**Background**

A maker of fruit harvesters needs a picking hand for the end of its robot arm. The hand works outdoors among leaves and branches. It takes one fruit at a time, holds it for a few seconds while the arm parts it from the plant, and lets it go. The product is a hand-shaped gripper with three jointed fingers and a thumb on a round base. About 120 hands a year are needed.

**Goals**

- Hold single fruit of 25 to 75 mm across and up to 0.3 kg.
- Press with 3 N or more at each fingertip.
- Close fully in under 2 s, with each finger able to move by itself.
- Press the fruit with soft surfaces only.
- Report contact force at the fingertips and the palm.
- Have a push button on the wrist that works with gloves and bears a hard push.
- Be swapped in the field with one hand tool. The repair of one finger leaves the other two on the hand.

**Constraints**

- With open fingers the hand fits a box of 130 x 130 x 250 mm, the last along the fingers.
- Mass: 900 g at most.
- A knock of 30 N from a branch, on a fingertip or any other projecting part, must break nothing, whether the fingers are open or curled.
- Environment: rain, sap, sun and water jets; IP65.
- Robot flange: ISO 9409-1-50-4-M6, with four M6 screws on a 50 mm circle, a 31.5 mm centring bore and a 6 mm dowel.
- Supply: 24 to 48 V DC, 10 W at most, and CAN, through the harvester's five-pole female M12 A-coded cordset. Motor power has its own pole, which the emergency stop cuts; logic power stays live.

---

### What fruit and branch ask

A fruit of 0.3 kg weighs 2.9 N. Three fingertips at 3 N, with an equal reaction opposite, give 0.4 x (9 + 9) = 7.2 N of friction, if 0.4 holds for wet skin. That is about 2.5 times the weight, and leaves 4.3 N for the pull of picking.

The branch is harsher. A side knock of 30 N at the end of a finger, 80.8 mm beyond its knuckle, is 2,420 N mm in a finger only 21 mm wide.

### The main choices

| Question | Taken | Rejected | Why it loses |
|---|---|---|---|
| Place of the drives | In the palm | In the fingers | A drive is 16 mm across and 58 mm long; the links are 21 and 26 mm long |
| Number of drives | Three | One for all fingers | It can't move one finger alone, and must pull 3 x 69 = 207 N |
| Within a finger | One cord over three joints | Rigid linkage | It closes on one path, whatever the fruit's size |
| Against the fingertips | Fixed heel on the palm | Driven thumb | The motors must share 0.6 A to stay within 10 W; a fourth would leave each 0.15 A instead of 0.2 A |
| Drives in the wrist | Triangle | Row | A row needs 48 mm plus 8.6 mm of walls; the triangle fits a wrist about 46 mm wide |

### Something to push against

The thumb is fixed in the fingers' own plane and opposes nothing, so the palm gets a heel. A 75 mm fruit against the palm pad has its middle at y = 24 + 37.5 = 61.5 mm. The heel's last full section is at 72 mm, and its crest rises by 1.7 mm over the last 11 mm, which pushes the fruit inward. Small fruit is pinched between caps and palm pad; the gap there closes to about 18 mm.

### One cord, three joints

The joints turn 60, 60 and 45 degrees. The cord's arm falls from knuckle to tip, so the knuckle stays down while the tip hooks over the fruit. The motor gives 2.16 mN m x 256 x 0.7 = 0.387 N m, of which I count on 0.38. On a 5.5 mm pitch radius that is 69 N.

| Joint, open | 3 N at the pad, plus spring | Cord gives |
|---|---|---|
| Knuckle | 3 x 67.5 + 39 = 242 N mm | 69 x 6.7 = 462 N mm |
| Middle | 3 x 46.5 + 23 = 163 N mm | 69 x 4.6 = 317 N mm |
| Tip | 3 x 20.5 + 11 = 73 N mm | 69 x 3.4 = 235 N mm |

Friction in pulley and eyelets may take just under half. When all three motors grip on a shared 0.6 A, each cord pulls only about 69 x 0.2 / 0.25 = 55 N, and friction may take a third. Full closing takes 17.6 mm of cord, or 183 degrees of spool; at 115 deg/s that is 1.6 s. Torsion springs open the joints again.

Each spool hub runs in a 3 x 7 x 3 mm ball bearing in the deck above, so the cord's side pull doesn't hang on the gearhead alone.

### When a branch hits

**From the side.** Two steel plates serve as leaves of the clear root link. Each takes 2,420 / 10.1 = 240 N; its 2.5 x 1.5 mm waist sees 64 MPa; 304 yields at about 210. The knuckle's nylon ears take 165 N each on 2.5 x 1.9 mm of pin, which is 35 MPa, close to what PA12 bears. The peak under the tilting pin must be worked out before release, and may call for aluminium knuckles.

**On a slightly curled finger.** 30 x 67.5 / 6.7 = 302 N in the cord would put 1.7 N m on a gearhead that bears 0.6 for a moment. A tolerance ring between hub and spool therefore slips at 0.48 N m, and the finger gives way to its stops. The home magnet rides in the spool, so homing finds the position again.

**On the heel.** 30 N at y = 72 mm gives 660 N mm at y = 50, about 5 MPa in the nylon core, which bears about 45.

**On the thumb.** 30 x 38.7 = 1,160 N mm at its post's upper screw puts 26 MPa on 5.5 x 7 mm of nylon. The hole's notch and the pull on the inserts come on top, and have yet to be worked out.

### A wet room inside a dry hand

A moving cord can't be sealed. Bracket and deck therefore enclose a wet room round spools and pulleys, which drains through the palm hatch. The gearheads' steel shaft ends and the home magnets stand in it, so their rust is to be tested. O-rings on the gearhead shafts, sealant and the skin's lips wall it off. The base is closed by O-rings at neck, lid and port, and a membrane lets it breathe.

### Leads, boards and button

The main board in the base is to carry fuses, converters, CAN and three current-limited drivers, with motor and logic supplies apart. A driver gives its motor 0.25 A at most; while all three motors run, the controller lowers that to 0.2 A each, so that together they never take more than 0.6 A. Three six-core leads and a ten-core loom pass the 20 mm neck bore. Thin-film sensors lie under the fingertip pads and the palm pad. Each fingertip's 0.35 mm coax makes one free turn round every joint axis; closing tightens it to 3.6 mm radius at the least, still ten diameters.

The 12 mm button has 1 mm of travel: 0.4 play, 0.25 click, 0.35 into a cushion. Then its flange lands on the wrist board, so the switch never takes a hard push.

### Making 120 a year

The three knuckles all differ, so each is needed only 120 times a year. That suits printing and machining better than hard moulds. Seats in printed links are printed 0.5 mm small and then drilled or reamed in a jig.

| Pieces | Material | Process |
|---|---|---|
| Base cup, bottom plate, lid, neck ring, port housing, port cap | Aluminium 6061-T6, black anodised | Turned, partly milled |
| Motor bracket, finger deck, hatch | Aluminium 6061-T6, anodised | Milled; drive seats cut from one side in one set-up |
| Spools | Aluminium 6061-T6, hard anodised | Turned, partly milled |
| Frame halves, thumb post, knuckles, middle links | PA12 | Sintered from powder |
| Root links, tip links, lead guides | Resin | Printed |
| Palm skin, sleeves, caps | Silicone | Moulded |
| Palm pad, button cushion | Silicone | Cut from sheet |
| Link plates | Stainless 304 | Laser cut, reamed |
| Spool hubs, tendon anchors | Stainless 303 | Turned |
| Joint pins | Stainless 420 | Turned, hardened, ground |
| Springs | Stainless spring steel 301 | Wound, stress-relieved |
| Bushes, arbors, pulleys, button | Acetal | Turned, the button partly milled |
| Boards | FR4 | Etched, reflowed |

Bought: gearmotors, tolerance rings, bearings, ceramic eyelets, sensors, M12 inlet, plugs, O-rings, vent and fasteners.

### Assembly and service

Fingers are pinned together and screwed to the deck; deck and bracket join on two dowels. The drive goes into the back frame, the palm half closes it, and the skin is stretched over. Base, board, port and lid follow. The cords come last, threaded down from the fingertips and knotted at the spools through the open hatch.

The bottom plate stays on the robot. Three radial M3 screws release the hand. A cord is renewed with only its cap and the hatch off.

### Check against the brief

| Target | Verdict |
|---|---|
| Fruit 25 to 75 mm, 0.3 kg | Geometry met; grip to be tested on fruit |
| 3 N at a fingertip | To be tested; depends on cord friction |
| Close in under 2 s, fingers independent | Met by calculation, 1.6 s |
| Soft surfaces | Met at caps, sleeves, heel and pad; large fruit may touch a bare root link, to be tested; that link would then need a sleeve |
| Contact force | Sensors fitted at fingertips and palm pad; calibration to be tested. Missed at the heel, which large fruit presses: it needs a sensor too |
| Button | 12 mm across and 0.2 mm below the back of the hand, so use with gloves isn't shown and may need a wider button; a hard push is to be tested, since it lands on a 1 mm board held by four M2 screws |
| Box 130 x 130 x 250 mm | Met: about 113 x 118 x 225 mm |
| 900 g | Met by estimate: about 775 g, over my own budget of 680 g; to be weighed |
| 30 N knock | To be tested: plates and heel have ample margin, nylon ears, thumb post and the knuckles' M2 inserts less; first the peaks under the knuckle pin and at the thumb post's hole, the inserts' pull and the load on an open finger's back stops must be calculated |
| IP65 | To be tested, as are sun and sap on the clear-coated resin links |
| 10 W | Met by calculation: on their joint limit of 0.6 A the motors draw 12 x 0.6 / 0.9 = 8 W through a converter of 90%, and logic, counted at 0.2 A, adds 3.3 x 0.2 / 0.9 = 0.7 W. At 0.25 A each, the three motors alone would draw 3 x 12 x 0.25 / 0.9 = 10 W. Whether three fingertips still reach 3 N together on 0.6 A is to be tested |
| Flange, cordset, separate supplies | Flange met: 31.48 mm spigot, four 6.6 mm holes and a 6 mm dowel hole on 50 mm. Cordset met: five-pin male M12 A. Separate supplies, CAN and 24 to 48 V not shown: the board's circuit isn't in the model yet |
| Field swap with one tool | Met: three M3 screws, one 2 mm key |
| Repair of one finger leaves the other two on | Met for cords, caps and the links above the middle joint; missed at the middle finger's knuckle pin, and at the knuckles, whose screws lie under the deck. Before release these screws must move to where a key reaches them from outside, so that a finger lifts off whole and its pin is drawn on the bench; their room beside cord and lead has to be worked out, and may cost a larger deck |
| 120 a year | Processes suit it; not costed |

The model doesn't have the changes due before release yet: its knuckle screws still lie under the deck, and its heel has no sensor.

Trade-offs, and one miss that stays open:

- There is no brake, so holding costs current.
- The port's flat leaves 38.3 - 37 = 1.3 mm of wall over the lid's seal bore, and 0.86 mm at the foot of its lead-in.
- Removing the index finger's root link needs the skin and palm half off, since the thumb bars its knuckle pin. The middle finger's knuckle pin runs into the index finger's root link, so the index finger must come off first. This one misses the brief, and stays open until a finger lifts off whole.
- Ring slip varies, so every spool is tried on a gauge and must slip between 0.43 and 0.53 N m. The lower end is only 0.03 N m above what a motor may give, so whether the slip stays in that range as the ring wears and its grease washes out is to be tested.

design.py (build123d, millimetres) builds the pieces and their assembly, and ends with product, the parts list, where each made piece names the folder of its shop programs. Its other words: bodies: what moves as one, the first standing still; joins: how the copies of a body hold; joints: a tree, each at 0 in the pose drawn; stops: copies that meet at the end of a range; couples: gears, screws, belts and cables; followers: pushed along until they touch; springs: their two ends; cables: drawn only; order: each copy with the way it comes from, and how far; show: about six seconds of the product at work; bends: pressed aside as the other moves; part_of: the larger machine; yearly: how many are made in a year; spec: the ratings, loads, sizes and flows of such a product; drives: what moves each axis; tools: tool points with their payload. Part 1 of 3:

FILE: design.py
"""Three-finger tendon hand for picking fruit. The back of the hand faces -y; the fingers curl toward +y."""

import functools
import math

from build123d import *


UP = (Align.CENTER, Align.CENTER, Align.MIN)
DOWN = (Align.CENTER, Align.CENTER, Align.MAX)
OVER = Rot(180, 0, 0)
ACROSS = Rot(0, 90, 0)
FAR = 100  # beyond any piece
ALL = (-FAR, FAR)
CLEAR = {2: 2.2, 2.5: 2.9, 3: 3.4}  # clearance holes of metric screws
SINK = {2: 4.5, 3: 6.8}  # countersinks for ISO 10642
LEAD_IN = 0.3
CORD, GLAND_DEPTH, GLAND_WIDTH = 1.5, 1.15, 2  # the large O-rings, squeezed by 23%, and their grooves
SMALL_CORD = 1  # the O-rings round the gearheads' shafts
RAMP, RAMP_L = 0.45, 0.8  # the 30 degree lead-in of each bore that an O-ring enters

# Base, drawn with its port toward -x
BASE_TURN = 22  # of the base against the hand
BASE_D, BASE_H, BASE_EDGE = 80, 41, 1
CUP_BORE, CUP_CEILING, CUP_CORNER = 73, 37.5, 6.5
LEDGE_PCD, LEDGE_D, LEDGE_Z, LEDGE_THREAD, LEDGE_TURNS = 60, 7, 29, 7, (0, 90, 270)  # three ledges carry the main board
PAD_X = 30.5  # the wall is thick at the port
# The bottom plate is bolted to the robot first; the sealed hand is then pushed over it and held by three radial screws
FLANGE_Z, FLANGE_PILOT, FLANGE_PLAY = 2.5, 31.5, 0.02  # mounting face and spigot (h7), the tool's side of ISO 9409-1-50-4-M6; the cup's rim clears the 63 mm flange
FLANGE_PCD, FLANGE_HOLE, FLANGE_HEAD_D, FLANGE_SEAT, DOWEL_D = 50, 6.6, 11, 6, 6  # for the robot's dowel and its four low-head screws, DIN 7984 M6 x 10
PLATE_D, PLATE_TOP, PLATE_PLAY, PLATE_BORE, PLATE_DISH_D = 75, 8.2, 0.06, 26, 58
PLATE_SCREW_Z, PLATE_SCREW_TURNS, PLATE_THREAD = 5.3, (15, 90, 165), 6.2  # on the far side, below the seal
LID_D, LID_TOP, LID_FLOAT, LID_WEB, LID_ROOM_D, LID_KNOB_D, LID_KNOB_Z = 74, 11.8, 0.05, 1.2, 68, 10, 4  # the lid seals the cup above the plate, and is pulled by its knob
LID_SEAL_Z = (PLATE_TOP + LID_TOP) / 2
VENT_HOLE, VENT_D = 2, 8  # a membrane on the lid lets the dry room breathe, so that it draws in no water as it cools

# Side port; its stations are distances from the base's axis
PORT_Z, PORT_STEP, PORT_RISE, PORT_GROOVE, CAP_SEAT, CAP_END = 22, 43, 46.5, 51, 52.3, 62.3
PORT_SEAT = 38.3  # the spot face is shallow, since its lower edge passes over the bore of the lid's seal
PORT_NECK_D, PORT_STEP_D, PORT_RING_D, PORT_GROOVE_D, PORT_CAP_D, PORT_CAP_EDGE = 27, 30.5, 31.5, 29, 32, 2.5
PORT_THREAD, CAP_THREAD, FINE_PITCH = 18, 27, 1
PORT_END, CAP_FLOOR, SEAL_PLAY, SEAL_LAND = 58.6, 60.6, 0.1, 0.6  # a land keeps each O-ring beyond its bore's lead-in
PORT_GLAND, CAP_GLAND = PORT_SEAT - SEAL_LAND - GLAND_WIDTH, CAP_SEAT + SEAL_LAND + GLAND_WIDTH  # where the threads begin
# The inlet is a male M12 to IEC 61076-2-101, sealed by the ring under its hexagon; a 14 mm socket wrench enters the recess
SOCKET_SEAT, SOCKET_THREAD, SOCKET_TAIL, SOCKET_RECESS, SOCKET_HEX, SOCKET_HEX_H = 47, 12, 8, 21.5, 14, 3
SOCKET_FACE, SOCKET_BORE, SOCKET_DEPTH, SOCKET_PIN_D, SOCKET_PIN_L, SOCKET_LUG_L = 13, 8.6, 9, 1, 7, 4
SOCKET_PCD = 5  # four pins round a fifth, as the standard's A coding has them
SOCKET_PINS = [(x * SOCKET_PCD / math.sqrt(8), y * SOCKET_PCD / math.sqrt(8)) for x, y in ((1, 1), (-1, 1), (-1, -1), (1, -1), (0, 0))]

# Neck ring
NECK_FOOT_D, NECK_WAIST_D, NECK_D, NECK_FOOT_H, NECK_LIP_H = 54, 50, 52, 1.5, 1.5
CUFF_Z = 46.5  # top of the ring, where the skin begins
NECK_BOSS, NECK_BOSS_CORNER, FRAME_Z = 37, 5, 48.5  # the skin's lip lies round this square boss
NECK_BORE, NECK_PCD, NECK_PILOT, NECK_PILOT_H, NECK_SEAL_D = 20, 42, 28, 2, 49.5
ENCODER_ROOM_D, ENCODER_ROOM_DEPTH = 14.4, 1.5  # the encoders end 1.8 above these pockets

# Palm: at each height, the corners of the polygon that its outline hugs, from the middle of the palm round by the
# little finger's side, the back of the hand, the crease and the thumb
PALM_ROWS = {
    53: [(0, 22.5), (-17.5, 22.5), (-23, 17.5), (-23.5, 0), (-21.5, -19), (-21.5, -25), (-15.5, -25), (0, -25), (14.5, -25), (20, -25), (21, -19.5), (22, -11), (23, -4), (23.5, 3), (23, 10), (22.5, 17), (18, 22.5), (9, 22.5)],
    66: [(0, 22), (-17.5, 22), (-23, 17), (-23.5, 0), (-21.5, -19), (-21.5, -25), (-15.5, -25), (0, -25), (14, -25), (19.5, -25), (20.5, -19.5), (22, -11), (23, -4), (23.5, 3), (23, 10), (22, 16.5), (17.5, 22), (9, 22)],
    73: [(0, 22), (-18, 22), (-24.5, 17), (-25.5, 0), (-24, -18), (-23, -25), (-16, -25), (0, -25), (14.5, -25), (21, -25), (22.5, -18.5), (23.5, -11), (24, -4), (24.5, 3), (24, 10), (22.5, 16.5), (17.5, 22), (9, 22)],
    79: [(0, 22.5), (-20, 22.5), (-27.5, 16.5), (-29.5, 0), (-28, -17), (-25, -24.5), (-16.5, -25), (0, -25), (16, -25), (24.5, -24.5), (26.5, -17.5), (28, -10), (29, -3), (29.5, 3.5), (28.5, 11), (26, 17.5), (20, 23), (10, 23)],
    86: [(0, 23), (-22, 23), (-32, 16), (-34, 0), (-32, -15.5), (-27.5, -24), (-17, -25), (0, -25.5), (17.5, -25), (28.5, -23.5), (31.5, -16), (34, -8.5), (36, -2), (37, 4.5), (36, 12.5), (32, 19.5), (24, 24.5), (12, 24)],
    96: [(0, 23), (-25, 24), (-36, 15.5), (-38.5, 0), (-35.5, -13.5), (-29.5, -22.5), (-18, -24.5), (0, -25.5), (19.5, -24.5), (31, -22), (35.5, -14), (39, -7), (41.5, -1), (43, 6), (41.5, 14), (36.5, 21), (27.5, 26), (14, 24.5)],
    107: [(0, 23.5), (-26.5, 24.5), (-38, 15.5), (-40.5, 1), (-37.5, -12), (-30.5, -20.5), (-18.5, -23.5), (0, -25), (20.5, -23.5), (32, -20), (37, -12.5), (41, -6), (45, -0.5), (47, 6), (45, 14), (39, 20.5), (29.5, 25.5), (15, 24)],
    118: [(0, 23.5), (-26, 24.5), (-37.5, 16), (-40, 3), (-36.5, -9), (-29.5, -17), (-18, -21), (0, -23), (20, -21), (31, -17), (36, -10), (40.5, -5), (45.5, -1), (48.5, 6), (46, 13.5), (40, 18), (31, 23.5), (15.5, 23.5)],
    128: [(0, 23.5), (-25, 23.5), (-35, 15.5), (-37, 4.5), (-34, -5.5), (-27.5, -11.5), (-17, -16), (0, -19.5), (18, -16), (29, -12), (33.5, -5), (39, -4), (46, -2), (50, 6), (46, 14), (39, 16), (31.5, 19.5), (16, 24)],
    135: [(0, 22.5), (-23.5, 21.5), (-32.5, 14.5), (-35, 5.5), (-31.5, -3), (-26, -7), (-16, -11), (0, -16), (16, -11.5), (27, -8), (31.5, 1), (38, -4), (47, -2.5), (51, 6), (47, 14.5), (38, 16), (31, 12), (18, 22.5)],
    140: [(0, 21), (-22, 19.5), (-30.5, 13.5), (-32.5, 6), (-29.5, -1), (-25, -4), (-15, -7.5), (0, -12.5), (15, -8.5), (25, -4.5), (31, 3), (37.5, -4), (46.5, -2.5), (50.5, 6), (46.5, 14.5), (37.5, 16), (31, 9), (19, 21)],
}
WRIST_Z, PALM_TOP, ROW_STEP = min(PALM_ROWS), max(PALM_ROWS), 3
CUFF_ROWS = [(CUFF_Z, -0.7), (46.9, 0.1), (47.7, 0.7), (48.7, 1), (49.7, 1.05), (50.7, 0.8), (51.5, 0.35), (52.2, 0.08), (WRIST_Z, 0)]  # height, swell of the bead
RIM = [(-42, 139), (-32, 137), (-24, 135.5), (-15, 135.5), (-6, 136.8), (3, 137.6), (9, 137.1), (15, 135.3), (20, 133.5), (26, 132.9), (30.5, 133.1)]  # x, z of the wavy edge
RIM_Y, ROOF_FALL = -8, 7  # the roof falls from there toward the palm
THUMB_X, THUMB_SIDE, THUMB_TIP_X, THUMB_TOP, THUMB_DOME = 41, 32.5, 39.5, 157.7, 12
SKIN, FRAME_WALL = 2.3, 2
LIP_SQUEEZE, LIP_BEAD = 0.25, 1.4  # frame and neck ring each press so far into the skin's lip, 20% in all
SOFT_GRIP = 0.2  # the skin is stretched by so much round the knuckles, sleeves and caps round their links
THUMB_CORE_D, THUMB_CORE_TOP = 11, 154.5
# Its sections: y, length of the crest, height of the middle, radius
HEEL_ROWS = [(17, 16, 80, 13.6), (28, 16, 79.3, 9.5), (39, 14, 78.7, 7.1), (50, 11, 78.7, 5.9), (61, 8.5, 79.8, 5.5), (72, 7, 81.5, 5.5)]
HEEL_END, HEEL_HOLLOW = HEEL_ROWS[-1][0] + HEEL_ROWS[-1][3], 3  # the frame is hollow under so many of the sections

# Button and wrist board
BUTTON_Z, BUTTON_Y, BUTTON_D, DISH_D, DISH_DEPTH = 67, -24.8, 12, 15.5, 1.3
MARK_W, MARK_FROM, MARK_TO, MARK_DEPTH = 1, -0.5, 4.5, 0.4
BUTTON_L, BUTTON_FLANGE_D, BUTTON_FLANGE_T, BUTTON_FLATS, BUTTON_FACE = 4.5, 15, 1.4, 13.4, 1.2
BUTTON_GROOVE_D, BUTTON_GROOVE_W, LIP_ROOM_D, LIP_ROOM_DEPTH = 11, 0.8, 17, 1.2  # the skin's lip seals in this groove, bends with the button and returns it
BUTTON_TRAVEL, CUSHION_D, CUSHION_T = 1, 9, 1  # 0.4 of play, 0.25 to the click, 0.35 into the cushion; then the flange lands on the board
BUTTON_ROOMS = [(10.8, 1.5), (CUSHION_D, BUTTON_L + BUTTON_FLANGE_T - BUTTON_FACE)]  # diameter, depth: room for the switch
WRIST_BOARD_Y = BUTTON_Y + BUTTON_L + BUTTON_FLANGE_T + BUTTON_TRAVEL
WRIST_BOARD_W, WRIST_BOARD_LOW, WRIST_BOARD_HIGH, WRIST_BOARD_T = 31, -11, 34, 1  # from the button's axis
WRIST_SCREWS = [(-6.5, -8.3), (6.5, -8.3), (-5.5, 20), (5.5, 20)]  # on both sides of the switch
SWITCH_W, SWITCH_BODY_H, SWITCH_H, SWITCH_PLUNGER, SWITCH_SPAN, SWITCH_TRAVEL = 6, 3.5, 4.3, 3.5, 9, 0.25
MAIN_BOARD_D, MAIN_BOARD_T, MAIN_BOARD_HOLE, KEY_HOLE = 68, 1.6, 13, 4  # a key reaches the neck screws through the board

# Plugs on the boards: x, y, turn, ways; the supply's is a JST PH, the others are JST SH
MAIN_PLUGS = {"outer": (0, 22, 0, 6), "index": (16, 17, 0, 6), "middle": (23, 7.5, 90, 6), "loom": (5, -22.5, 0, 10), "supply": (-22, -1.5, 270, 5)}
WRIST_PLUGS = {"outer tip": (-12, 30, 270, 2), "middle tip": (-12, 23.5, 270, 2), "outer home": (-12, 16.5, 270, 3), "loom": (-12, 2, 270, 10),
               "index tip": (12, 30, 90, 2), "index home": (12, 23, 90, 3), "middle home": (12, 15.5, 90, 3), "palm": (12, 8.5, 90, 2)}
SERIES = {"SH": (1, 2.9, 4.25, 6.3), "PH": (2, 4.5, 6, 8)}  # pitch, width and height of the header, height with its plug
WAYS = {2: "SH", 3: "SH", 5: "PH", 6: "SH", 10: "SH"}

# Fingers: x, height of the knuckle's axis, lean, radius of the foot, height of the foot's groove
FINGERS = {"outer": (-22, 141.5, 0, 9.8, -11.5), "middle": (0, 144, 1, 10.6, -13), "index": (22, 137, 2, 9.8, -9.7)}
FOOT_GROOVE_W, FOOT_GROOVE_DEPTH = 1.2, 0.8  # a bead of the skin snaps into it, on a bed of silicone sealant
FINGER_Y = 6
ROOT_L, MIDDLE_L = 21, 26
ROOT_SHAPE = [(8.9, 0), (9.3, 3.2), (9.8, 7), (9.9, 11), (9.7, 16), (9.4, 21), (9.2, 24)]  # radius, height above the knuckle's axis
FLARE_H, PEAK_H = 6, 5.3
CORE_R, FINGER_NECK_R = 8.2, 8.6
SLEEVE_FROM, SLEEVE_L, SLEEVE_R, SLEEVE_END_R, SOFT_EDGE = 2.8, 19, 10.65, 10.2, 0.8
CAP_FROM, LONG_CAP, SHORT_CAP, CAP_R, CAP_END_R, CAP_DOME = 1.3, 32.5, 29.5, 10.7, 10.2, 10.4
TIP_TOP, BEAD_Z, BEAD_W, BEAD_H = 28.7, 10, 1.4, 0.5  # the cap snaps over a bead on the tip link
# The fingertip's sensor lies unbent on a flat deep under the pad, and is nearly as wide as the link: a fruit that meets the cap 40 degrees to the side still presses on it
PAD_Y, PAD_FROM, PAD_Z, TIP_SENSOR_D, FILM = 3.5, 13.5, TIP_TOP - CORE_R, 13, 0.3
# Joints: where the stop faces meet on the back, the wedges that fork and tongue leave open on the palm side, the tongue's radius, and the slot between its leaves
JOINTS = {"knuckle": (1, 30, 30, 5.3, 8.6), "mid joint": (3, 14, 46, 5, 8.6), "tip joint": (3, 24, 21, 4.3, 7)}
RANGES = {joint: fork + tongue for joint, (_, fork, tongue, *_) in JOINTS.items()}
# The tendon's mouths (y, z) below and above each axis. Its arm falls from knuckle to tip (6.7, 4.6, 3.4 open; 8.7, 6.7, 4.7 shut), so that at any pull
# a gripping finger stays down at the knuckle and hooks over the fruit; it turns by 40 degrees at most in an eyelet that flares to 43
MOUTHS = {"knuckle": ((6.5, -5.8), (7, 6.2)), "mid joint": ((5, -5.8), (4.2, 5.5)), "tip joint": ((3.5, -3.8), (3.3, 4.3))}
TENDON_Y = MOUTHS["knuckle"][0][0]
REACH = 14  # of the cuts that shape a joint
EAR_R, TONGUE_W, JOINT_GAP, LEAF_EDGE, PEAK_W = 3.5, 11.6, 0.3, 0.6, 10.5
LINK_T, LINK_EYE_R, LINK_WAIST, LINK_FILLET, LINK_GLUE = 1.5, 4.7, 2.5, 3, 0.2
LINK_X = TONGUE_W / 2 - LINK_T
PIN_D, PIN_L, PIN_SEAT, PIN_EDGE = 2.5, 17.2, 2.53, 0.2  # the pin slips through both ears
# A DIN 6799 ring in the pin's groove lies between the bush and one ear, so that the pin can leave neither way; it goes in by a slit on the palm side
CLIP_GROOVE, CLIP_D, CLIP_T, CLIP_MOUTH, CLIP_PLAY, CLIP_ROOM = 1.9, 4.5, 0.5, 1.6, 0.05, 0.7
CLIP_X = -TONGUE_W / 2 - CLIP_ROOM / 2
RUNNING_PLAY, BUSH_D, BUSH_PLAY = 0.1, 4, 0.04  # the bush slips into the leaves, and is shut in between ear and ring
# Each seat in a knuckle or link is printed smaller by PRINT_STOCK, more than the printer strays, and then drilled or reamed; it is drawn finished, at its low limit
PRINT_STOCK, LOW_LIMIT = 0.5, 0.02
# Return springs: wire, mean coil, turns, preload in degrees. They give 39 to 95, 23 to 70 and 11 to 18 N mm, against 12, 6 and 2 of the finger's weight,
# and reach 1070 MPa when shut, 55% of the wire's strength
SPRINGS = {"knuckle": (1, 9.4, 6, 42), "mid joint": (0.9, 7.4, 6, 30), "tip joint": (0.6, 5.2, 8, 65)}
COIL_GAP, COIL_END, COIL_PLAY, LEG_L, LEG_ROOM, LEG_FREE = 0.02, 0.1, 0.4, 6.5, 7, 4.2
ARBORS = {"knuckle": 7.8, "mid joint": 6, "tip joint": None}  # the drum that carries a large coil on the bush
ARBOR_BORE, ARBOR_RIM_T, ARBOR_HUB_D, LANE_W, ARBOR_PLAY = 3.9, 0.4, 5.6, 0.75, 0.05  # each arbor's rim walls off a lane for the lead, and its hub keeps that lane open
TENDON_D, TENDON_WAY, NOTCH_W = 0.6, 1.2, 3
EYELET_D, EYELET_SEAT, EYELET_BORE, EYELET_L = 2.5, 2.6, 1, 3  # the tendon bends over these, and presses them onto their shoulders
# The fingertip sensor's lead is a micro-coax, fixed in each link, with one free turn in the lane round each axis. A joint that shuts only draws that turn
# from a radius of 4.3 to 3.7 (at the tip from 4 to 3.6), never under ten of its diameters
COAX_D, LOOPS = 0.35, {"knuckle": 4.3, "mid joint": 4.3, "tip joint": 4}
LEAD_D, LEAD_X, LEAD_Y, LEAD_BORE, LEAD_HOLE = 0.8, -3.7, -4.3, 2, 1.6
TAB_ROOM_Z, TAB_ROOM_H, TIP_SEAL_Z = 13, 2.5, 8  # the lead is soldered to the sensor's tabs in a pocket under the cap
WELL_D, WELL_Z, POTTING_L, FINGER_PLUG_D, FINGER_PLUG_L = 2.6, -5, 2.5, 2.4, 6  # its plug hangs dry under soft potting in a well of the knuckle, and is drawn up with it
GUIDE_D, GUIDE_BORE, GUIDE_SLOT, GUIDE_FROM, GUIDE_L = 5.2, 3.5, 1.4, 6.8, 9
GUIDE_TURN = math.degrees(math.atan2(LEAD_Y, LEAD_X))
ANCHOR_Z, ANCHOR_D, ANCHOR_SHANK, ANCHOR_H, ANCHOR_ROOM, KNOT_HOLE, KNOT_MOUTH = 6.8, 3.6, 2, 2, 5.5, 0.8, 1.6
ANCHOR_Y, ANCHOR_L = MOUTHS["tip joint"][1][0], ANCHOR_Z - MOUTHS["tip joint"][1][1]

# Drive: three gearmotors stand in a triangle under the deck
MOTORS = {"outer": (-10.3, 5.5, 180), "middle": (0, -8, 0), "index": (10.3, 5.5, 0)}  # x, y, way to the home sensor
MOTOR_TURNS = (145, 135, 35)  # of the line through each gearhead's screws
WINDS = {"outer": -1, "middle": 1, "index": 1}  # sense in which the spool takes the tendon in
MOTOR_D, GEARHEAD_L, MOTOR_L, ENCODER_D, ENCODER_L = 16, 26.8, 25.4, 13, 6
MOTOR_PILOT, MOTOR_PILOT_H, MOTOR_PCD, MOTOR_THREAD, PILOT_PLAY = 7, 1.5, 13, 4, 0.02
SHAFT_D, SHAFT_FLAT, SHAFT_ROUND, SHAFT_L = 3, 1, 4, 8.5
# A cord can't be sealed, so bracket and deck close a wet room round spools and pulleys, which drains through the hatch. It is walled off from motors and boards
# by an O-ring on each shaft, the skin's lip under the hatch, and sealant between bracket, deck and knuckles; the home sensors stand in blind holes
BRACKET_Z, BRACKET_T, FLOOR_Z, DECK_T, PLATE_CORNER, CASE_FRONT = 107, 9, 110.5, 10, 1.6, 19.5
DECK_Z = BRACKET_Z + BRACKET_T
DECK_TOP = DECK_Z + DECK_T
CASE_W, CASE_BACK, DECK_BACK, SHOULDER_Y, DECK_STEP_Y, DECK_STEP_Z = 50, -17, -7.5, 13, -12.8, 121
BRACKET_SIDE = [(6.5, CASE_BACK), (17, -6.5), (32, 0), (32, SHOULDER_Y), (CASE_W / 2, SHOULDER_Y), (CASE_W / 2, CASE_FRONT)]
DECK_SIDE = [(6.5, CASE_BACK), (9.5, -14), (9.5, DECK_BACK), (21, DECK_BACK), (31.5, 1), (31.5, 10), (CASE_W / 2, 16.5), (CASE_W / 2, CASE_FRONT)]
AISLE_W, BAY_W, BAY_Y, BAY_L, DOOR_W, WET_CORNER, WET_GAP = 10.4, 46.6, 12, 5.6, 40, 2.2, 0.5  # the wet room: an aisle to the middle spool, a bay under the pulleys, a door to the hatch
SHAFT_GLAND_D, SHAFT_GLAND_L, SHAFT_WAY = 4.8, 1.3, 3.3
CASE_SCREWS, CASE_THREAD = [(-28.7, 3.6), (28.7, 3.6)], 6
CASE_PINS, CASE_PIN_D, CASE_PIN_L, CASE_PIN_GRIP = [(-15.5, -3.5), (15.5, -3.5)], 2.5, 6, 0.02  # they line the deck's bearings up with the gearheads
DECK_SCREWS = [(-15.5, DECK_BACK, 122.5), (15.5, DECK_BACK, 122.5), (-29, SHOULDER_Y, 111.5), (29, SHOULDER_Y, 111.5)]  # from the frame's halves into deck and bracket
DECK_THREAD, DECK_GRIP = 5, 2
FOOT_SPOTS = {"outer": [(-5, 2.5), (3, -5.5)], "middle": [(3.6, 6.4), (1, -4)], "index": [(5, 2.5), (0.5, -6.2)]}  # each knuckle's screws, from its axis
FOOT_PILOT, FOOT_PILOT_L, FOOT_INSERT_L, TENDON_HOLE = 5.2, 1.5, 4, 2
# Each spool is hard anodised, and rides on a greased tolerance ring on its hub. The ring slips at 0.48 N m, 87 N in the tendon, so a struck finger gives way to its stops
HUB_Z, HUB_D, HUB_PLAY, HUB_RIM_D, HUB_BORE_L, RING_BORE, RING_Z, RING_W, RING_GRIP = FLOOR_Z + 0.3, 8, 0.05, 10, 5.9, 7, 115.5, 4, 0.04
SPOOL_Z, SPOOL_D, SPOOL_BORE, SPOOL_L, SPOOL_PITCH_R, GROOVE_W = HUB_Z + 0.6, 12.4, HUB_D + 0.03, 8.3, 5.5, 2.15
TENDON_Z, GRUB_Z, GRUB_D, GRUB_L, GRUB_WAY = 118, 113.3, 3, 2.5, 3.2
KNOT_Z, KNOT_ROOM, KNOT_FLOOR, KNOT_SLOT = 114.3, 3, 4.5, 1  # the tendon's knot drops into a keyhole in the spool's side, under the deck and in reach of the hatch
# Bores in the deck close the grooves of the spools to less than the tendon's thickness, so that a slack tendon stays on them.
# Each tendon has a channel of its own to its pulley, open below so that it is laid in from there
GUARD_D, GUARD_DEPTH, CHANNELS = SPOOL_D + 0.5, 4, {"outer": 3, "middle": 1, "index": 3}
BEARING_BORE, BEARING_D, BEARING_W, BEARING_Z, BEARING_SHOULDER, BEARING_RELIEF = 3, 7, 3, 120.5, 4.2, 5.8  # stainless, with rubbing seals
JOURNAL_D, BEARING_SEAT, BEARING_FLOAT, RELIEF_DEPTH = 3.005, 7.01, 0.3, 0.5  # m5 on the hub, H7 in the deck; the gearhead locates the hub lengthwise
SEAT_DEPTH = BEARING_Z + BEARING_W + BEARING_FLOAT - DECK_Z
PULLEY_R, PULLEY_D, PULLEY_W, PULLEY_GROOVE, AXLE_D, AXLE_L, WINDOW_L, WINDOW_W, WINDOW_DEPTH = 3, 7.4, 2.6, 1.1, 2, 6, 9.6, 3, 9
AXLE_DEPTH = TENDON_Z + PULLEY_R + AXLE_D / 2 - DECK_Z
MAGNET_D, MAGNET_T, HOME_R, HOME_D, HOME_L, HOME_TOP = 3, 1, 10.3, 4, 12, 115
MAGNET_SEAT = SPOOL_D / 2 - MAGNET_T - 0.2
LEAD_WAY, LEAD_GROOVE_Z = (-10.9, -9), 121.2  # the middle finger's lead runs in a groove over the wet room, and down behind it
LEAD_FLARE = 2.8  # the fingers' leads lie still in their holes, which flare where they leave the bracket

# The hatch in the palm gives way to the spools. Its boss seats on the deck, and its rim squeezes the skin's lip by 20%; it carries the palm's sensor under a soft pad
HATCH_Z, HATCH_W, HATCH_H, HATCH_T, HATCH_RIM, HATCH_BOSS, HATCH_CORNER = (BRACKET_Z + DECK_TOP) / 2, 47, DECK_TOP - BRACKET_Z, 2.5, 3, 1, 4
HATCH_SCREWS, HATCH_HEAD_D, HATCH_HEAD_DEPTH = [(-14, 4), (14, 4)], 5.2, 0.5
DRAINS, DRAIN_D, PALM_PAD_T = [(-18, -4.5), (18, -4.5)], 3, 2  # the pad is bedded in silicone sealant, which also fills the pocket of the sensor's tabs
PALM_SENSOR_W, PALM_SENSOR_H, SENSOR_ROOM, TAB_ROOM_W, TAB_ROOM_DEPTH = 20, 15, 0.7, 3, 1  # small fruit meets the palm on the sensor, large fruit the heel
HATCH_LEAD, GROMMET_AT, GROMMET_D, GROMMET_BORE, GROMMET_SEAT, GROMMET_L = (-14.5, -2.3), (14.5, 16.5), 3, 0.6, 2.7, 5  # its lead slides through a grommet in the floor

# Frame, in two halves under the skin; the skin's roof is solid, and lies on the frame's rim and on the deck
FRAME_TOP, FLOOR_T, NECK_BOSS_H, BOSS_D, SHELF_GAP = DECK_TOP, 2.5, 6, 7, 0.2
FRAME_SCREWS = [(-31, 99), (-24.5, 86), (26, 88), (32, 98)]  # x, z
FRAME_DATUM, FRAME_SLOT = FRAME_SCREWS[1], 0.5  # one round seat locates the halves; the others are slots that point at it, and take up the sintering's shrinkage
THUMB_SCREWS = [(38, 119), (36, 108)]
THUMB_TAIL = [(35.5, FRAME_TOP), (34, 120), (32.5, 108), (34, 104), (38, 104), (41.6, 117), (42.4, FRAME_TOP)]
THUMB_TAIL_T, PILOT_D, PILOT_H, HEAD_SEAT = 7, 4.6, 1.2, 4


def ring(pcd, turns):
    return [(pcd / 2 * math.cos(math.radians(a)), pcd / 2 * math.sin(math.radians(a))) for a in turns]


def both_sides(side):
    return [*side, *[(-x, y) for x, y in reversed(side)]]


def facing(y):
    """The plane at y, looking toward +y; its points are (-x, z)."""
    return Plane((0, y, 0), x_dir=(-1, 0, 0), z_dir=(0, 1, 0))


def turned(*points):
    """A body of revolution about z; the points are (diameter, z)."""
    with BuildPart() as body:
        with BuildSketch(Plane.XZ):
            with BuildLine():
                Polyline(*[(d / 2, z) for d, z in points], close=True)
            make_face()
        revolve(axis=Axis.Z)
    return body.part


DIAGONALS = (45, 135, 225, 315)
NECK_SCREWS = ring(NECK_PCD, DIAGONALS)
BOARD_SCREWS = ring(LEDGE_PCD, LEDGE_TURNS)
CUP_NECK_SCREWS = ring(NECK_PCD, [a - BASE_TURN for a in DIAGONALS])
KEY_HOLES = [(x, -y) for x, y in CUP_NECK_SCREWS]
FLANGE_SCREWS = ring(FLANGE_PCD, DIAGONALS)
DOWEL = (0, -FLANGE_PCD / 2)  # half way between two screws, as the standard has it
HATCH = facing(CASE_FRONT).location * Pos(0, HATCH_Z)


def plate_screws(d):
    """The places of the radial screws on a diameter d, looking outward."""
    return [Rot(0, 0, a) * Plane((d / 2, 0, PLATE_SCREW_Z), z_dir=(1, 0, 0)).location for a in PLATE_SCREW_TURNS]


# ---------------------------------------------------------------- base

def cup_room(ledges):
    """The room in the cup, seen from below: under the board's ledges, or between them."""
    with BuildSketch() as room:
        Circle(CUP_BORE / 2)
        if ledges:
            with Locations(*[Rot(0, 0, a) * Pos(LEDGE_PCD / 2 + LEDGE_D, 0) for a in LEDGE_TURNS]):
                SlotCenterToCenter(2 * LEDGE_D, LEDGE_D, mode=Mode.SUBTRACT)
        with Locations((-PAD_X - FAR / 2, 0)):
            Rectangle(FAR, FAR, mode=Mode.SUBTRACT)
        offset(amount=-CUP_CORNER)
        offset(amount=CUP_CORNER)
    return room.sketch


def cup_mouth():
    """Diameters and heights of the seats of bottom plate and lid."""
    return [(PLATE_D + 2 * LEAD_IN, 0), (PLATE_D, LEAD_IN), (PLATE_D, PLATE_TOP), (LID_D, PLATE_TOP + RAMP_L), (LID_D, LID_TOP + LID_FLOAT)]


def make_base_cup():
    lower, upper = cup_room(False), cup_room(True)
    with BuildPart() as cup:
        Cylinder(BASE_D / 2, BASE_H, align=UP)
        fillet(cup.edges().filter_by(GeomType.CIRCLE), BASE_EDGE)
        add(turned((0, 0), *cup_mouth(), (0, LID_TOP + LID_FLOAT)), mode=Mode.SUBTRACT)
        extrude(lower, amount=LEDGE_Z, dir=(0, 0, 1), mode=Mode.SUBTRACT)
        extrude(upper, amount=CUP_CEILING, dir=(0, 0, 1), mode=Mode.SUBTRACT)
        with Locations(*[(x, y, LEDGE_Z) for x, y in BOARD_SCREWS]):
            Cylinder(3 / 2, LEDGE_THREAD, align=UP, mode=Mode.SUBTRACT)
        with Locations(*plate_screws(BASE_D)):
            CounterSinkHole(CLEAR[3] / 2, SINK[3] / 2, depth=BASE_D - PLATE_D, counter_sink_angle=90)
        with Locations((0, 0, BASE_H)):
            CounterSinkHole(NECK_PILOT / 2, NECK_PILOT / 2 + LEAD_IN, depth=BASE_H, counter_sink_angle=90)
            with Locations(*CUP_NECK_SCREWS):
                Hole(CLEAR[3] / 2, BASE_H - LEDGE_Z)
        with BuildSketch(Plane.XY.offset(BASE_H)):
            Circle(NECK_SEAL_D / 2 + GLAND_WIDTH / 2)
            Circle(NECK_SEAL_D / 2 - GLAND_WIDTH / 2, mode=Mode.SUBTRACT)
        extrude(amount=-GLAND_DEPTH, mode=Mode.SUBTRACT)
        with Locations(Plane((-PORT_SEAT, 0, PORT_Z), z_dir=(-1, 0, 0))):
            Cylinder(PORT_NECK_D / 2 + 0.2, BASE_D / 2, align=UP, mode=Mode.SUBTRACT)
            CounterSinkHole((PORT_THREAD + SEAL_PLAY) / 2, (PORT_THREAD + SEAL_PLAY) / 2 + RAMP, depth=PORT_SEAT - PORT_GLAND, counter_sink_angle=60)
            Cylinder(PORT_THREAD / 2, PORT_SEAT - PAD_X + 1, align=DOWN, mode=Mode.SUBTRACT)
    return cup.part


def plate_outline():
    """Diameters and heights of the bottom plate, from the end of its spigot to its top."""
    d, spigot = PLATE_D - PLATE_PLAY, FLANGE_PILOT - FLANGE_PLAY
    return [(spigot - 2 * LEAD_IN, 0), (spigot, LEAD_IN), (spigot, FLANGE_Z), (d - 2 * LEAD_IN, FLANGE_Z), (d, FLANGE_Z + LEAD_IN), (d, PLATE_TOP - LEAD_IN), (d - 2 * LEAD_IN, PLATE_TOP)]


def make_bottom_plate():
    with BuildPart() as plate:
        add(turned((PLATE_BORE, 0), *plate_outline(), (PLATE_DISH_D, PLATE_TOP), (PLATE_DISH_D, FLANGE_SEAT), (PLATE_BORE, FLANGE_SEAT)))
        with Locations(*[(x, y, PLATE_TOP) for x, y in FLANGE_SCREWS]):
            CounterBoreHole(FLANGE_HOLE / 2, FLANGE_HEAD_D / 2, PLATE_TOP - FLANGE_SEAT)
        with Locations(DOWEL):
            Hole(DOWEL_D / 2)
        with Locations(*plate_screws(PLATE_D)):
            Cylinder(3 / 2, PLATE_THREAD, align=DOWN, mode=Mode.SUBTRACT)
    return plate.part


def lid_outline():
    """Diameters and heights of the lid's rim, with the groove of its seal."""
    d, root, edge = LID_D - PLATE_PLAY, LID_D - 2 * GLAND_DEPTH, 0.2
    low, high = LID_SEAL_Z - GLAND_WIDTH / 2, LID_SEAL_Z + GLAND_WIDTH / 2
    return [(d, PLATE_TOP), (d, low), (root, low), (root, high), (d, high), (d, LID_TOP - edge), (d - 2 * edge, LID_TOP)]


def make_base_lid():
    """Its hollow underside clears the heads of the flange's screws."""
    web = LID_TOP - LID_WEB
    with BuildPart() as lid:
        add(turned((VENT_HOLE, LID_KNOB_Z), (LID_KNOB_D - 2 * LEAD_IN, LID_KNOB_Z), (LID_KNOB_D, LID_KNOB_Z + LEAD_IN), (LID_KNOB_D, web), (LID_ROOM_D, web), (LID_ROOM_D, PLATE_TOP),
                   *lid_outline(), (VENT_HOLE, LID_TOP)))
    return lid.part


def neck_outline():
    pilot, top = NECK_PILOT - PLATE_PLAY, CUFF_Z - BASE_H
    return [(pilot - 2 * LEAD_IN, -NECK_PILOT_H), (pilot, LEAD_IN - NECK_PILOT_H), (pilot, 0), (NECK_FOOT_D, 0), (NECK_FOOT_D, NECK_FOOT_H - 0.6), (NECK_FOOT_D - 1.2, NECK_FOOT_H),
            (NECK_WAIST_D, NECK_FOOT_H), (NECK_WAIST_D, top - NECK_LIP_H), (NECK_D, top - NECK_LIP_H), (NECK_D, top)]


def make_neck_ring():
    with BuildPart() as neck:
        add(turned((0, -NECK_PILOT_H), *neck_outline(), (0, CUFF_Z - BASE_H)))
        with BuildSketch(Plane.XY.offset(CUFF_Z - BASE_H)):
            RectangleRounded(NECK_BOSS, NECK_BOSS, NECK_BOSS_CORNER)
        extrude(amount=FRAME_Z - CUFF_Z)
        with Locations((0, 0, FRAME_Z - BASE_H)):
            CounterSinkHole(NECK_BORE / 2, NECK_BORE / 2 + 1, counter_sink_angle=90)
            with Locations(*NECK_SCREWS):
                Hole(CLEAR[3] / 2)
            with Locations(*MOTOR_SPOTS):
                Hole(ENCODER_ROOM_D / 2, ENCODER_ROOM_DEPTH)
    return neck.part


def gland(thread):
    """Root of the thread relief in which an O-ring lies."""
    return thread + SEAL_PLAY - 2 * GLAND_DEPTH


def port_outline():
    inner, outer, edge = PORT_SEAT - SEAL_LAND, CAP_SEAT + SEAL_LAND, 0.6
    return [(PORT_THREAD - 2 * edge, PAD_X), (PORT_THREAD, PAD_X + edge), (PORT_THREAD, PORT_GLAND), (gland(PORT_THREAD), PORT_GLAND), (gland(PORT_THREAD), inner),
            (PORT_THREAD, inner), (PORT_THREAD, PORT_SEAT), (PORT_NECK_D, PORT_SEAT), (PORT_NECK_D, PORT_STEP), (PORT_STEP_D - 2 * edge, PORT_STEP), (PORT_STEP_D, PORT_STEP + edge),
            (PORT_STEP_D, PORT_RISE), (PORT_RING_D, PORT_RISE + 0.5), (PORT_RING_D, PORT_GROOVE - edge), (PORT_RING_D - 2 * edge, PORT_GROOVE), (PORT_GROOVE_D, PORT_GROOVE),
            (PORT_GROOVE_D, CAP_SEAT), (CAP_THREAD, CAP_SEAT), (CAP_THREAD, outer), (gland(CAP_THREAD), outer), (gland(CAP_THREAD), CAP_GLAND), (CAP_THREAD, CAP_GLAND),
            (CAP_THREAD, PORT_END - edge), (CAP_THREAD - 2 * edge, PORT_END)]


def make_port_housing():
    core, tapped = SOCKET_THREAD - FINE_PITCH, SOCKET_SEAT - SOCKET_TAIL - 1
    with BuildPart() as port:
        add(turned(*port_outline(), (SOCKET_RECESS, PORT_END), (SOCKET_RECESS, SOCKET_SEAT), (SOCKET_THREAD, SOCKET_SEAT), (SOCKET_THREAD, tapped), (core, tapped), (core, PAD_X)))
    return port.part


def make_port_cap():
    relief, bore = CAP_FLOOR - GLAND_WIDTH, CAP_THREAD + SEAL_PLAY
    with BuildPart() as cap:
        with Locations((0, 0, CAP_SEAT)):
            Cylinder(PORT_CAP_D / 2, CAP_END - CAP_SEAT, align=UP)
        fillet(cap.edges().group_by(Axis.Z)[-1], PORT_CAP_EDGE)
        chamfer(cap.edges().group_by(Axis.Z)[0], 0.5)
        add(turned((0, CAP_SEAT), (bore + 2 * RAMP, CAP_SEAT), (bore, CAP_SEAT + RAMP_L), (bore, CAP_GLAND), (CAP_THREAD, CAP_GLAND), (CAP_THREAD, relief),
                   (CAP_THREAD + 0.4, relief), (CAP_THREAD + 0.4, CAP_FLOOR), (0, CAP_FLOOR)), mode=Mode.SUBTRACT)
    return cap.part


def main_board_outline():
    with BuildSketch() as outline:
        Circle(MAIN_BOARD_D / 2)
        with Locations((1 - PAD_X - FAR / 2, 0)):
            Rectangle(FAR, FAR, mode=Mode.SUBTRACT)
        fillet(outline.vertices().group_by(Axis.X)[0], CUP_CORNER)
        Circle(MAIN_BOARD_HOLE / 2, mode=Mode.SUBTRACT)
        with Locations(*KEY_HOLES):
            Circle(KEY_HOLE / 2, mode=Mode.SUBTRACT)
    return outline.sketch


def make_main_board():
    with BuildPart() as board:
        extrude(main_board_outline(), amount=MAIN_BOARD_T)
        with Locations(*BOARD_SCREWS):
            Hole(3.2 / 2)
    return board.part


# ---------------------------------------------------------------- palm

def palm_row(z):
    """The polygon at height z, on curves that pass through the rows and never overshoot them."""
    zs, flat = list(PALM_ROWS), [[v for corner in row for v in corner] for row in PALM_ROWS.values()]
    rates = [[(b - a) / (z1 - z0) for a, b in zip(p, q)] for p, q, z0, z1 in zip(flat, flat[1:], zs, zs[1:])]
    slopes = [[0] * len(flat[0]), *([2 * p * q / (p + q) if p * q > 0 else 0 for p, q in zip(a, b)] for a, b in zip(rates, rates[1:])), rates[-1]]
    k = min(max(sum(level <= z for level in zs) - 1, 0), len(zs) - 2)
    h = zs[k + 1] - zs[k]
    t = max(z - zs[k], 0) / h
    row = [(1 + 2 * t) * (1 - t) ** 2 * a + t * (1 - t) ** 2 * h * p + t * t * (3 - 2 * t) * b + t * t * (t - 1) * h * q
           for a, b, p, q in zip(flat[k], flat[k + 1], slopes[k], slopes[k + 1])]
    return [Vector(x, y, z) for x, y in zip(row[::2], row[1::2])]


def palm_section(z, wall=0):
    """The outline at height z, a wall's thickness under the surface."""
    row, corners = palm_row(z), []
    for before, at, after, low, high in zip(row[-1:] + row, row, row[1:] + row[:1], palm_row(z - 2), palm_row(z + 2)):
        a, b = (Vector(0, 0, 1).cross(side).normalized() for side in (at - before, after - at))
        inward = (a + b).normalized()
        lean = min(abs((high - low).dot(inward)) / 4, 1)
        corners.append(at + inward * (wall * math.hypot(1, lean) / max(inward.dot(a), 0.7) ** 0.8))
    return Wire([Edge.make_bspline(corners + corners[:3], range(len(corners) + 7), 3)])


def palm_loft(low, high, wall=0):
    steps = round((high - low) / ROW_STEP)
    return Solid.make_loft([palm_section(low + (high - low) * k / steps, wall) for k in range(steps + 1)])


def above_roof():
    """All that lies over the wavy roof, beside the thumb."""
    x, z = RIM[-1]
    with BuildPart() as sky:
        with BuildSketch(Plane.XZ.offset(-RIM_Y)):
            with BuildLine():
                Spline(*RIM, tangents=((1, -0.2), (1, 0)))
                foot = TangentArc((x, z), (THUMB_SIDE, z + THUMB_SIDE - x), tangent=(1, 0))
                Polyline(foot @ 1, (THUMB_SIDE, THUMB_TOP), (RIM[0][0], THUMB_TOP), RIM[0])
            make_face()
        extrude(amount=FAR / 2, dir=(0, 1, -math.tan(math.radians(ROOF_FALL))), both=True)
    return sky.part


def thumb_dome(foot):
    """The thumb's end: it rises from the outline foot, grows round and closes."""
    flat, rounded = foot.edges().sort_by(SortBy.LENGTH)
    box, rings = foot.bounding_box(), [foot]
    centre, shoulder = box.center(), THUMB_TOP - THUMB_DOME
    levels = [(PALM_TOP + (shoulder - PALM_TOP) * k / 3, 1) for k in (1, 2, 3)]
    levels += [(shoulder + THUMB_DOME * math.sin(math.radians(a)), math.cos(math.radians(a)) ** 0.85) for a in (10, 20, 31, 42, 53, 64, 75, 86)]
    for z, size in levels:
        rise, blend = (z - PALM_TOP) / (THUMB_TOP - PALM_TOP), min((z - PALM_TOP) / 7, 1)
        axis = Vector(centre.X + (THUMB_TIP_X - centre.X) * rise ** 3, centre.Y, z)

        def lifted(point):
            arm = point - centre
            oval = arm / math.hypot(2 * arm.X / box.size.X, 2 * arm.Y / box.size.Y)
            return axis + (arm + (oval - arm) * blend) * size
        rings.append(Wire([Edge.make_spline([lifted(edge @ (k / n)) for k in range(n + 1)]) for edge, n in ((rounded, 16), (flat, 4))]))
    return Solid.make_loft(rings)


def heel(wall, count=None):
    """The heel of the palm, a wall's thickness under its surface: a ridge with hollow flanks and a round end, or its first sections only."""
    rows = [(y, crest, z, r - wall) for y, crest, z, r in HEEL_ROWS]
    y, crest, z, r = rows[-1]
    nose = [(y + r * math.sin(angle), crest, z, r * math.cos(angle)) for angle in map(math.radians, range(0, 90, 17))]
    with BuildPart() as ridge:
        for sections in [rows[:count]] if count else [rows, nose]:
            for y, crest, z, r in sections:
                with BuildSketch(facing(y) * Pos(0, z)):
                    SlotCenterToCenter(crest, 2 * r)
            loft()
    return ridge.part


@functools.cache
def palm_outside():
    """The palm with its cuff, the sealing bead under the cuff, the thumb and the heel, as one solid."""
    palm = palm_loft(WRIST_Z, PALM_TOP) - above_roof()
    cuff = Solid.make_loft([palm_section(z, -swell) for z, swell in CUFF_ROWS])
    with BuildPart() as bead:
        with BuildSketch(Plane.XY.offset(CUFF_Z)):
            RectangleRounded(NECK_BOSS + 2 * LIP_BEAD, NECK_BOSS + 2 * LIP_BEAD, NECK_BOSS_CORNER + LIP_BEAD)
        extrude(amount=-LIP_SQUEEZE)
    return palm.fuse(cuff, bead.part, thumb_dome(palm.faces().filter_by(Plane.XY).sort_by(Axis.Z)[-1].outer_wire()), heel(0))


@functools.cache
def palm_inside():
    """The room under the skin, without the thumb."""
    return palm_loft(FRAME_Z, FRAME_TOP, SKIN) + heel(SKIN)


def thumb_core():
    with BuildPart() as core:
        with Locations((THUMB_X, FINGER_Y, FRAME_TOP)):
            Cylinder(THUMB_CORE_D / 2, THUMB_CORE_TOP - FRAME_TOP, align=UP)
        fillet(core.edges().group_by(Axis.Z)[-1], THUMB_CORE_D / 2 - 0.5)
    return core.part


def hatch_outline(more=0):
    with BuildSketch() as outline:
        RectangleRounded(HATCH_W + 2 * more, HATCH_H + 2 * more, HATCH_CORNER + more)
    return outline.sketch


def hatch_recess():
    """The hollow in which the hatch lies, and the window in the lip under it."""
    with BuildPart() as recess:
        extrude(HATCH * hatch_outline(SOFT_GRIP - HATCH_RIM), amount=REACH)
        extrude(HATCH * Pos(0, 0, HATCH_BOSS + LIP_SQUEEZE) * hatch_outline(SOFT_GRIP), amount=REACH)
    return recess.part


def skin_room():
    """The inside of the skin, which is thick round the hatch."""
    with BuildPart() as room:
        add(palm_inside())
        split(bisect_by=Plane.XY.offset(FRAME_Z + LIP_SQUEEZE), keep=Keep.TOP)
        add(thumb_core())
        add(block((-CASE_W / 2, CASE_W / 2), (CASE_FRONT, FAR), (BRACKET_Z - SKIN, PALM_TOP)), mode=Mode.SUBTRACT)
    return room.part

def skin_openings():
    """The holes for the neck and the three knuckles."""
    feet = [finger_place(finger) * (knuckle_blank(finger, SOFT_GRIP) & block(ALL, ALL, (DECK_TOP - 1 - z, 0))) for finger, (_, z, *_) in FINGERS.items()]
    with BuildPart() as holes:
        with BuildSketch(Plane.XY.offset(FRAME_Z + 1)):
            RectangleRounded(NECK_BOSS, NECK_BOSS, NECK_BOSS_CORNER)
        extrude(amount=-FAR / 4)
        add(feet)
    return holes.part


def button_dish():
    """The hollow round the button, with the lip that lies in its groove."""
    back, lip = min(y for _, y in PALM_ROWS[WRIST_Z]), BUTTON_GROOVE_D / 2 - SOFT_GRIP
    with BuildPart() as dish:
        with BuildSketch(Plane.XY.offset(BUTTON_Z)):
            with BuildLine():
                arc = RadiusArc((DISH_D / 2 + 1, back - 0.2), (BUTTON_D / 2, back + DISH_DEPTH), 4)
                Polyline(arc @ 1, (lip, back + DISH_DEPTH), (lip, back + SKIN + 1), (0, back + SKIN + 1), (0, back - 2), (DISH_D / 2 + 1, back - 2), (DISH_D / 2 + 1, back - 0.2))
            make_face()
        revolve(axis=Axis((0, 0, BUTTON_Z), (0, 1, 0)))
    return dish.part


def make_palm_skin():
    with BuildPart() as skin:
        add(palm_outside())
        for hollow in (skin_room(), skin_openings(), button_dish(), hatch_recess()):
            add(hollow, mode=Mode.SUBTRACT)
    return skin.part


def block(x, y, z):
    """A box between the limits x, y and z."""
    with BuildPart() as box:
        with Locations((min(x), min(y), min(z))):
            Box(abs(x[1] - x[0]), abs(y[1] - y[0]), abs(z[1] - z[0]), align=(Align.MIN,) * 3)
    return box.part


@functools.cache
def frame_shell():
    """Both halves of the frame as one, with their floor, bosses, shelves and pads."""
    button_seat = BUTTON_Y + BUTTON_L
    with BuildPart() as room:
        add(palm_loft(FRAME_Z + FLOOR_T, FRAME_TOP, SKIN + FRAME_WALL))
        add(heel(SKIN + FRAME_WALL, HEEL_HOLLOW))
        with Locations(*[(x, y, FRAME_Z) for x, y in NECK_SCREWS]):
            Box(BOSS_D + 4, BOSS_D + 4, NECK_BOSS_H, align=UP, mode=Mode.SUBTRACT)
        with Locations(*[facing(0) * Pos(-x, z) for x, z in FRAME_SCREWS]):
            Cylinder(BOSS_D / 2, FAR, mode=Mode.SUBTRACT)
        with Locations(*[facing(FINGER_Y + THUMB_TAIL_T / 2) * Pos(-x, z) for x, z in THUMB_SCREWS]):
            Cylinder(BOSS_D / 2, FAR, align=UP, mode=Mode.SUBTRACT)
        with Locations(*[facing(WRIST_BOARD_Y) * Pos(-x, BUTTON_Z + z) for x, z in WRIST_SCREWS]):
            Cylinder(BOSS_D / 2 - 0.5, FAR, align=DOWN, mode=Mode.SUBTRACT)
        with Locations(facing(WRIST_BOARD_Y - 0.5) * Pos(0, BUTTON_Z)):
            Cylinder(BUTTON_FLANGE_D / 2 + 2, FAR, align=DOWN, mode=Mode.SUBTRACT)
        shelf = BRACKET_Z - SHELF_GAP  # shelves under the motor bracket cradle the gearheads
        add(block((-22, 22), (-FAR, -13), (shelf - FRAME_WALL, shelf)), mode=Mode.SUBTRACT)
        add(block((-12, 12), (11, FAR), (shelf - SKIN - FRAME_WALL, shelf)), mode=Mode.SUBTRACT)
        for x, y, z in DECK_SCREWS:  # pads for deck and bracket
            add(block((x - BOSS_D / 2, x + BOSS_D / 2), (y, math.copysign(FAR, y)), (z - BOSS_D / 2, z + BOSS_D / 2 + 0.5)), mode=Mode.SUBTRACT)
        with Locations(*[(x, y, BRACKET_Z) for x, y, _ in MOTORS.values()]):
            Cylinder(MOTOR_D / 2 + 0.3, GEARHEAD_L + MOTOR_L + 0.3, align=DOWN)
    window, nose = CASE_W / 2 + JOINT_GAP, DECK_SIDE[0][0] + 1
    bracket = Pos(0, 0, BRACKET_Z) * plate_sketch([(x + JOINT_GAP, y) for x, y in BRACKET_SIDE])
    with BuildPart() as frame:
        add(palm_inside())
        add(room.part, mode=Mode.SUBTRACT)
        extrude(bracket, amount=BRACKET_T, dir=(0, 0, 1), mode=Mode.SUBTRACT)
        add(block((-window, window), (FINGER_Y, FAR), (shelf, PALM_TOP)), mode=Mode.SUBTRACT)
        add(block((-window, window), (CASE_FRONT - JOINT_GAP, FAR), (BRACKET_Z - SKIN, PALM_TOP)), mode=Mode.SUBTRACT)
        add(block((-nose, nose), (CASE_BACK - JOINT_GAP, 0), (DECK_Z, DECK_STEP_Z + JOINT_GAP)), mode=Mode.SUBTRACT)
        reach = ENCODER_ROOM_D / 2
        (pair_x, pair_y, _), (_, single_y, _) = MOTORS["index"], MOTORS["middle"]
        for x, y in (((-pair_x - reach, pair_x + reach), (pair_y - reach, pair_y + reach - 1.5)), ((-reach, reach), (single_y - reach, pair_y))):
            add(block(x, y, (FRAME_Z, FRAME_Z + NECK_BOSS_H)), mode=Mode.SUBTRACT)
        with Locations(*[(x, y, FRAME_Z) for x, y, _ in MOTORS.values()]):
            Cylinder(reach, NECK_BOSS_H + 0.5, align=UP, mode=Mode.SUBTRACT)
        with Locations(*[(x, y, FRAME_Z) for x, y in NECK_SCREWS]):
            Cylinder(4 / 2, NECK_BOSS_H, align=UP, mode=Mode.SUBTRACT)
        for spot in DECK_SCREWS:
            with Locations(deck_screw_place(*spot)):
                Cylinder(CLEAR[2.5] / 2, 2 * DECK_GRIP + 0.2, mode=Mode.SUBTRACT)
                Cylinder(5.2 / 2, FAR, align=UP, mode=Mode.SUBTRACT)
        with Locations(facing(button_seat) * Pos(0, BUTTON_Z)):
            Cylinder(BUTTON_D / 2 + JOINT_GAP, FAR, align=DOWN, mode=Mode.SUBTRACT)
            with Locations((0, 0, -LIP_ROOM_DEPTH)):
                Cylinder(LIP_ROOM_D / 2, FAR, align=DOWN, mode=Mode.SUBTRACT)
        with BuildSketch(facing(button_seat) * Pos(0, BUTTON_Z)):
            Circle(BUTTON_FLANGE_D / 2 + JOINT_GAP)
            Rectangle(BUTTON_FLATS + 2 * JOINT_GAP, FAR, mode=Mode.INTERSECT)
        extrude(amount=BUTTON_FLANGE_T + BUTTON_TRAVEL, mode=Mode.SUBTRACT)
    return frame.part


def deck_screw_place(x, y, z):
    out = math.copysign(1, y)
    return Plane((x, y + out * DECK_GRIP, z), z_dir=(0, out, 0)).location


def make_back_frame():
    shell = frame_shell()
    with BuildPart() as half:
        add(shell)
        split(bisect_by=facing(FINGER_Y), keep=Keep.BOTTOM)
        with Locations(*[facing(FINGER_Y) * Pos(-x, z) for x, z in FRAME_SCREWS]):
            Cylinder(PILOT_D / 2, PILOT_H, align=UP)
        with Locations(*[facing(FINGER_Y + PILOT_H) * Pos(-x, z) for x, z in FRAME_SCREWS]):
            Cylinder(3 / 2, 7, align=DOWN, mode=Mode.SUBTRACT)
        with Locations(*[facing(WRIST_BOARD_Y) * Pos(-x, BUTTON_Z + z) for x, z in WRIST_SCREWS]):
            Cylinder(3 / 2, FAR, align=DOWN, mode=Mode.SUBTRACT)
    return half.part


def frame_seats(d):
    """The palm half's openings of width d at the frame's screws: one round, and three slots."""
    datum_x, datum_z = FRAME_DATUM
    with BuildSketch() as seats:
        for x, z in FRAME_SCREWS:
            with Locations((-x, z)):
                if (x, z) == FRAME_DATUM:
                    Circle(d / 2)
                else:
                    SlotCenterToCenter(FRAME_SLOT, d, rotation=math.degrees(math.atan2(z - datum_z, datum_x - x)))
    return seats.sketch


def make_palm_frame():
    shell, pilots, shanks, heads = frame_shell(), frame_seats(PILOT_D + JOINT_GAP), frame_seats(CLEAR[2] + 0.2), frame_seats(4.4)
    with BuildPart() as half:
        add(shell)
        split(bisect_by=facing(FINGER_Y), keep=Keep.TOP)
        extrude(facing(FINGER_Y) * pilots, amount=PILOT_H, mode=Mode.SUBTRACT)
        extrude(facing(FINGER_Y) * shanks, amount=FAR, mode=Mode.SUBTRACT)
        extrude(facing(FINGER_Y + HEAD_SEAT) * heads, amount=FAR, mode=Mode.SUBTRACT)
        with Locations(*[facing(FINGER_Y + THUMB_TAIL_T / 2) * Pos(-x, z) for x, z in THUMB_SCREWS]):
            Cylinder(3 / 2, 4, align=UP, mode=Mode.SUBTRACT)
    return half.part


def sensor_bed():
    with BuildSketch() as bed:
        RectangleRounded(PALM_SENSOR_W + 2 * SENSOR_ROOM, PALM_SENSOR_H + 2 * SENSOR_ROOM, 3 * SENSOR_ROOM)
    return bed.sketch


def make_hatch():
    """Its boss lies on z = 0, and its outside looks toward +z."""
    x, y = HATCH_LEAD
    with BuildPart() as hatch:
        extrude(hatch_outline(-HATCH_RIM), amount=HATCH_BOSS)
        extrude(Pos(0, 0, HATCH_BOSS) * hatch_outline(), amount=HATCH_T - HATCH_BOSS)
        extrude(Pos(0, 0, HATCH_T) * sensor_bed(), amount=-FILM, mode=Mode.SUBTRACT)
        with BuildSketch(Plane.XY.offset(HATCH_T)):
            with Locations(((x - PALM_SENSOR_W / 2) / 2, y)):
                SlotCenterToCenter(-x - PALM_SENSOR_W / 2, TAB_ROOM_W)
        extrude(amount=-TAB_ROOM_DEPTH, mode=Mode.SUBTRACT)
        with Locations(*[(x, y, HATCH_T) for x, y in HATCH_SCREWS]):
            CounterBoreHole(CLEAR[2.5] / 2, HATCH_HEAD_D / 2, HATCH_HEAD_DEPTH)
        for spots, d in ((DRAINS, DRAIN_D), ([HATCH_LEAD], LEAD_HOLE)):
            with Locations(*spots):
                Hole(d / 2)
    return hatch.part


def make_palm_pad():
    with BuildPart() as pad:
        extrude(hatch_outline(), amount=PALM_PAD_T)
        for spots, d in ((HATCH_SCREWS, HATCH_HEAD_D), (DRAINS, DRAIN_D)):
            with Locations(*spots):
                Hole(d / 2)
    return pad.part


def make_thumb_post():
    core = thumb_core()
    with BuildPart() as post:
        add(core)
        with BuildSketch(Plane.XZ.offset(-FINGER_Y)):
            Polygon(*THUMB_TAIL, align=None)
            with Locations(*THUMB_SCREWS):
                Circle(CLEAR[2] / 2 + 0.1, mode=Mode.SUBTRACT)
        extrude(amount=THUMB_TAIL_T / 2, both=True)
    return post.part


def make_button():
    """Its face lies on z = 0 and looks toward +z."""
    with BuildPart() as button:
        Cylinder(BUTTON_D / 2, BUTTON_L, align=DOWN)
        chamfer(button.edges().group_by(Axis.Z)[-1], LEAD_IN)
        with BuildSketch(Plane.XY.offset(-BUTTON_FACE)):
            Circle(BUTTON_D)
            Circle(BUTTON_GROOVE_D / 2, mode=Mode.SUBTRACT)
        extrude(amount=-BUTTON_GROOVE_W, mode=Mode.SUBTRACT)
        with BuildSketch(Plane.XY.offset(-BUTTON_L)):
            Circle(BUTTON_FLANGE_D / 2)
            Rectangle(BUTTON_FLATS, FAR, mode=Mode.INTERSECT)
        extrude(amount=-BUTTON_FLANGE_T)
        with Locations((0, 0, -BUTTON_L - BUTTON_FLANGE_T)):
            for d, depth in BUTTON_ROOMS:
                Cylinder(d / 2, depth, align=UP, mode=Mode.SUBTRACT)
        with BuildSketch():
            with Locations((0, (MARK_FROM + MARK_TO) / 2)):
                SlotCenterToCenter(MARK_TO - MARK_FROM, MARK_W, rotation=90)
        extrude(amount=-MARK_DEPTH, mode=Mode.SUBTRACT)
    return button.part


def make_button_cushion():
    """It takes the button's last travel, so that the switch never bears a hand's force."""
    with BuildPart() as cushion:
        Cylinder((CUSHION_D + SOFT_GRIP) / 2, CUSHION_T, align=UP)
    return cushion.part


def wrist_board_outline():
    with BuildSketch() as outline:
        with Locations((0, (WRIST_BOARD_LOW + WRIST_BOARD_HIGH) / 2)):
            RectangleRounded(WRIST_BOARD_W, WRIST_BOARD_HIGH - WRIST_BOARD_LOW, 2)
    return outline.sketch
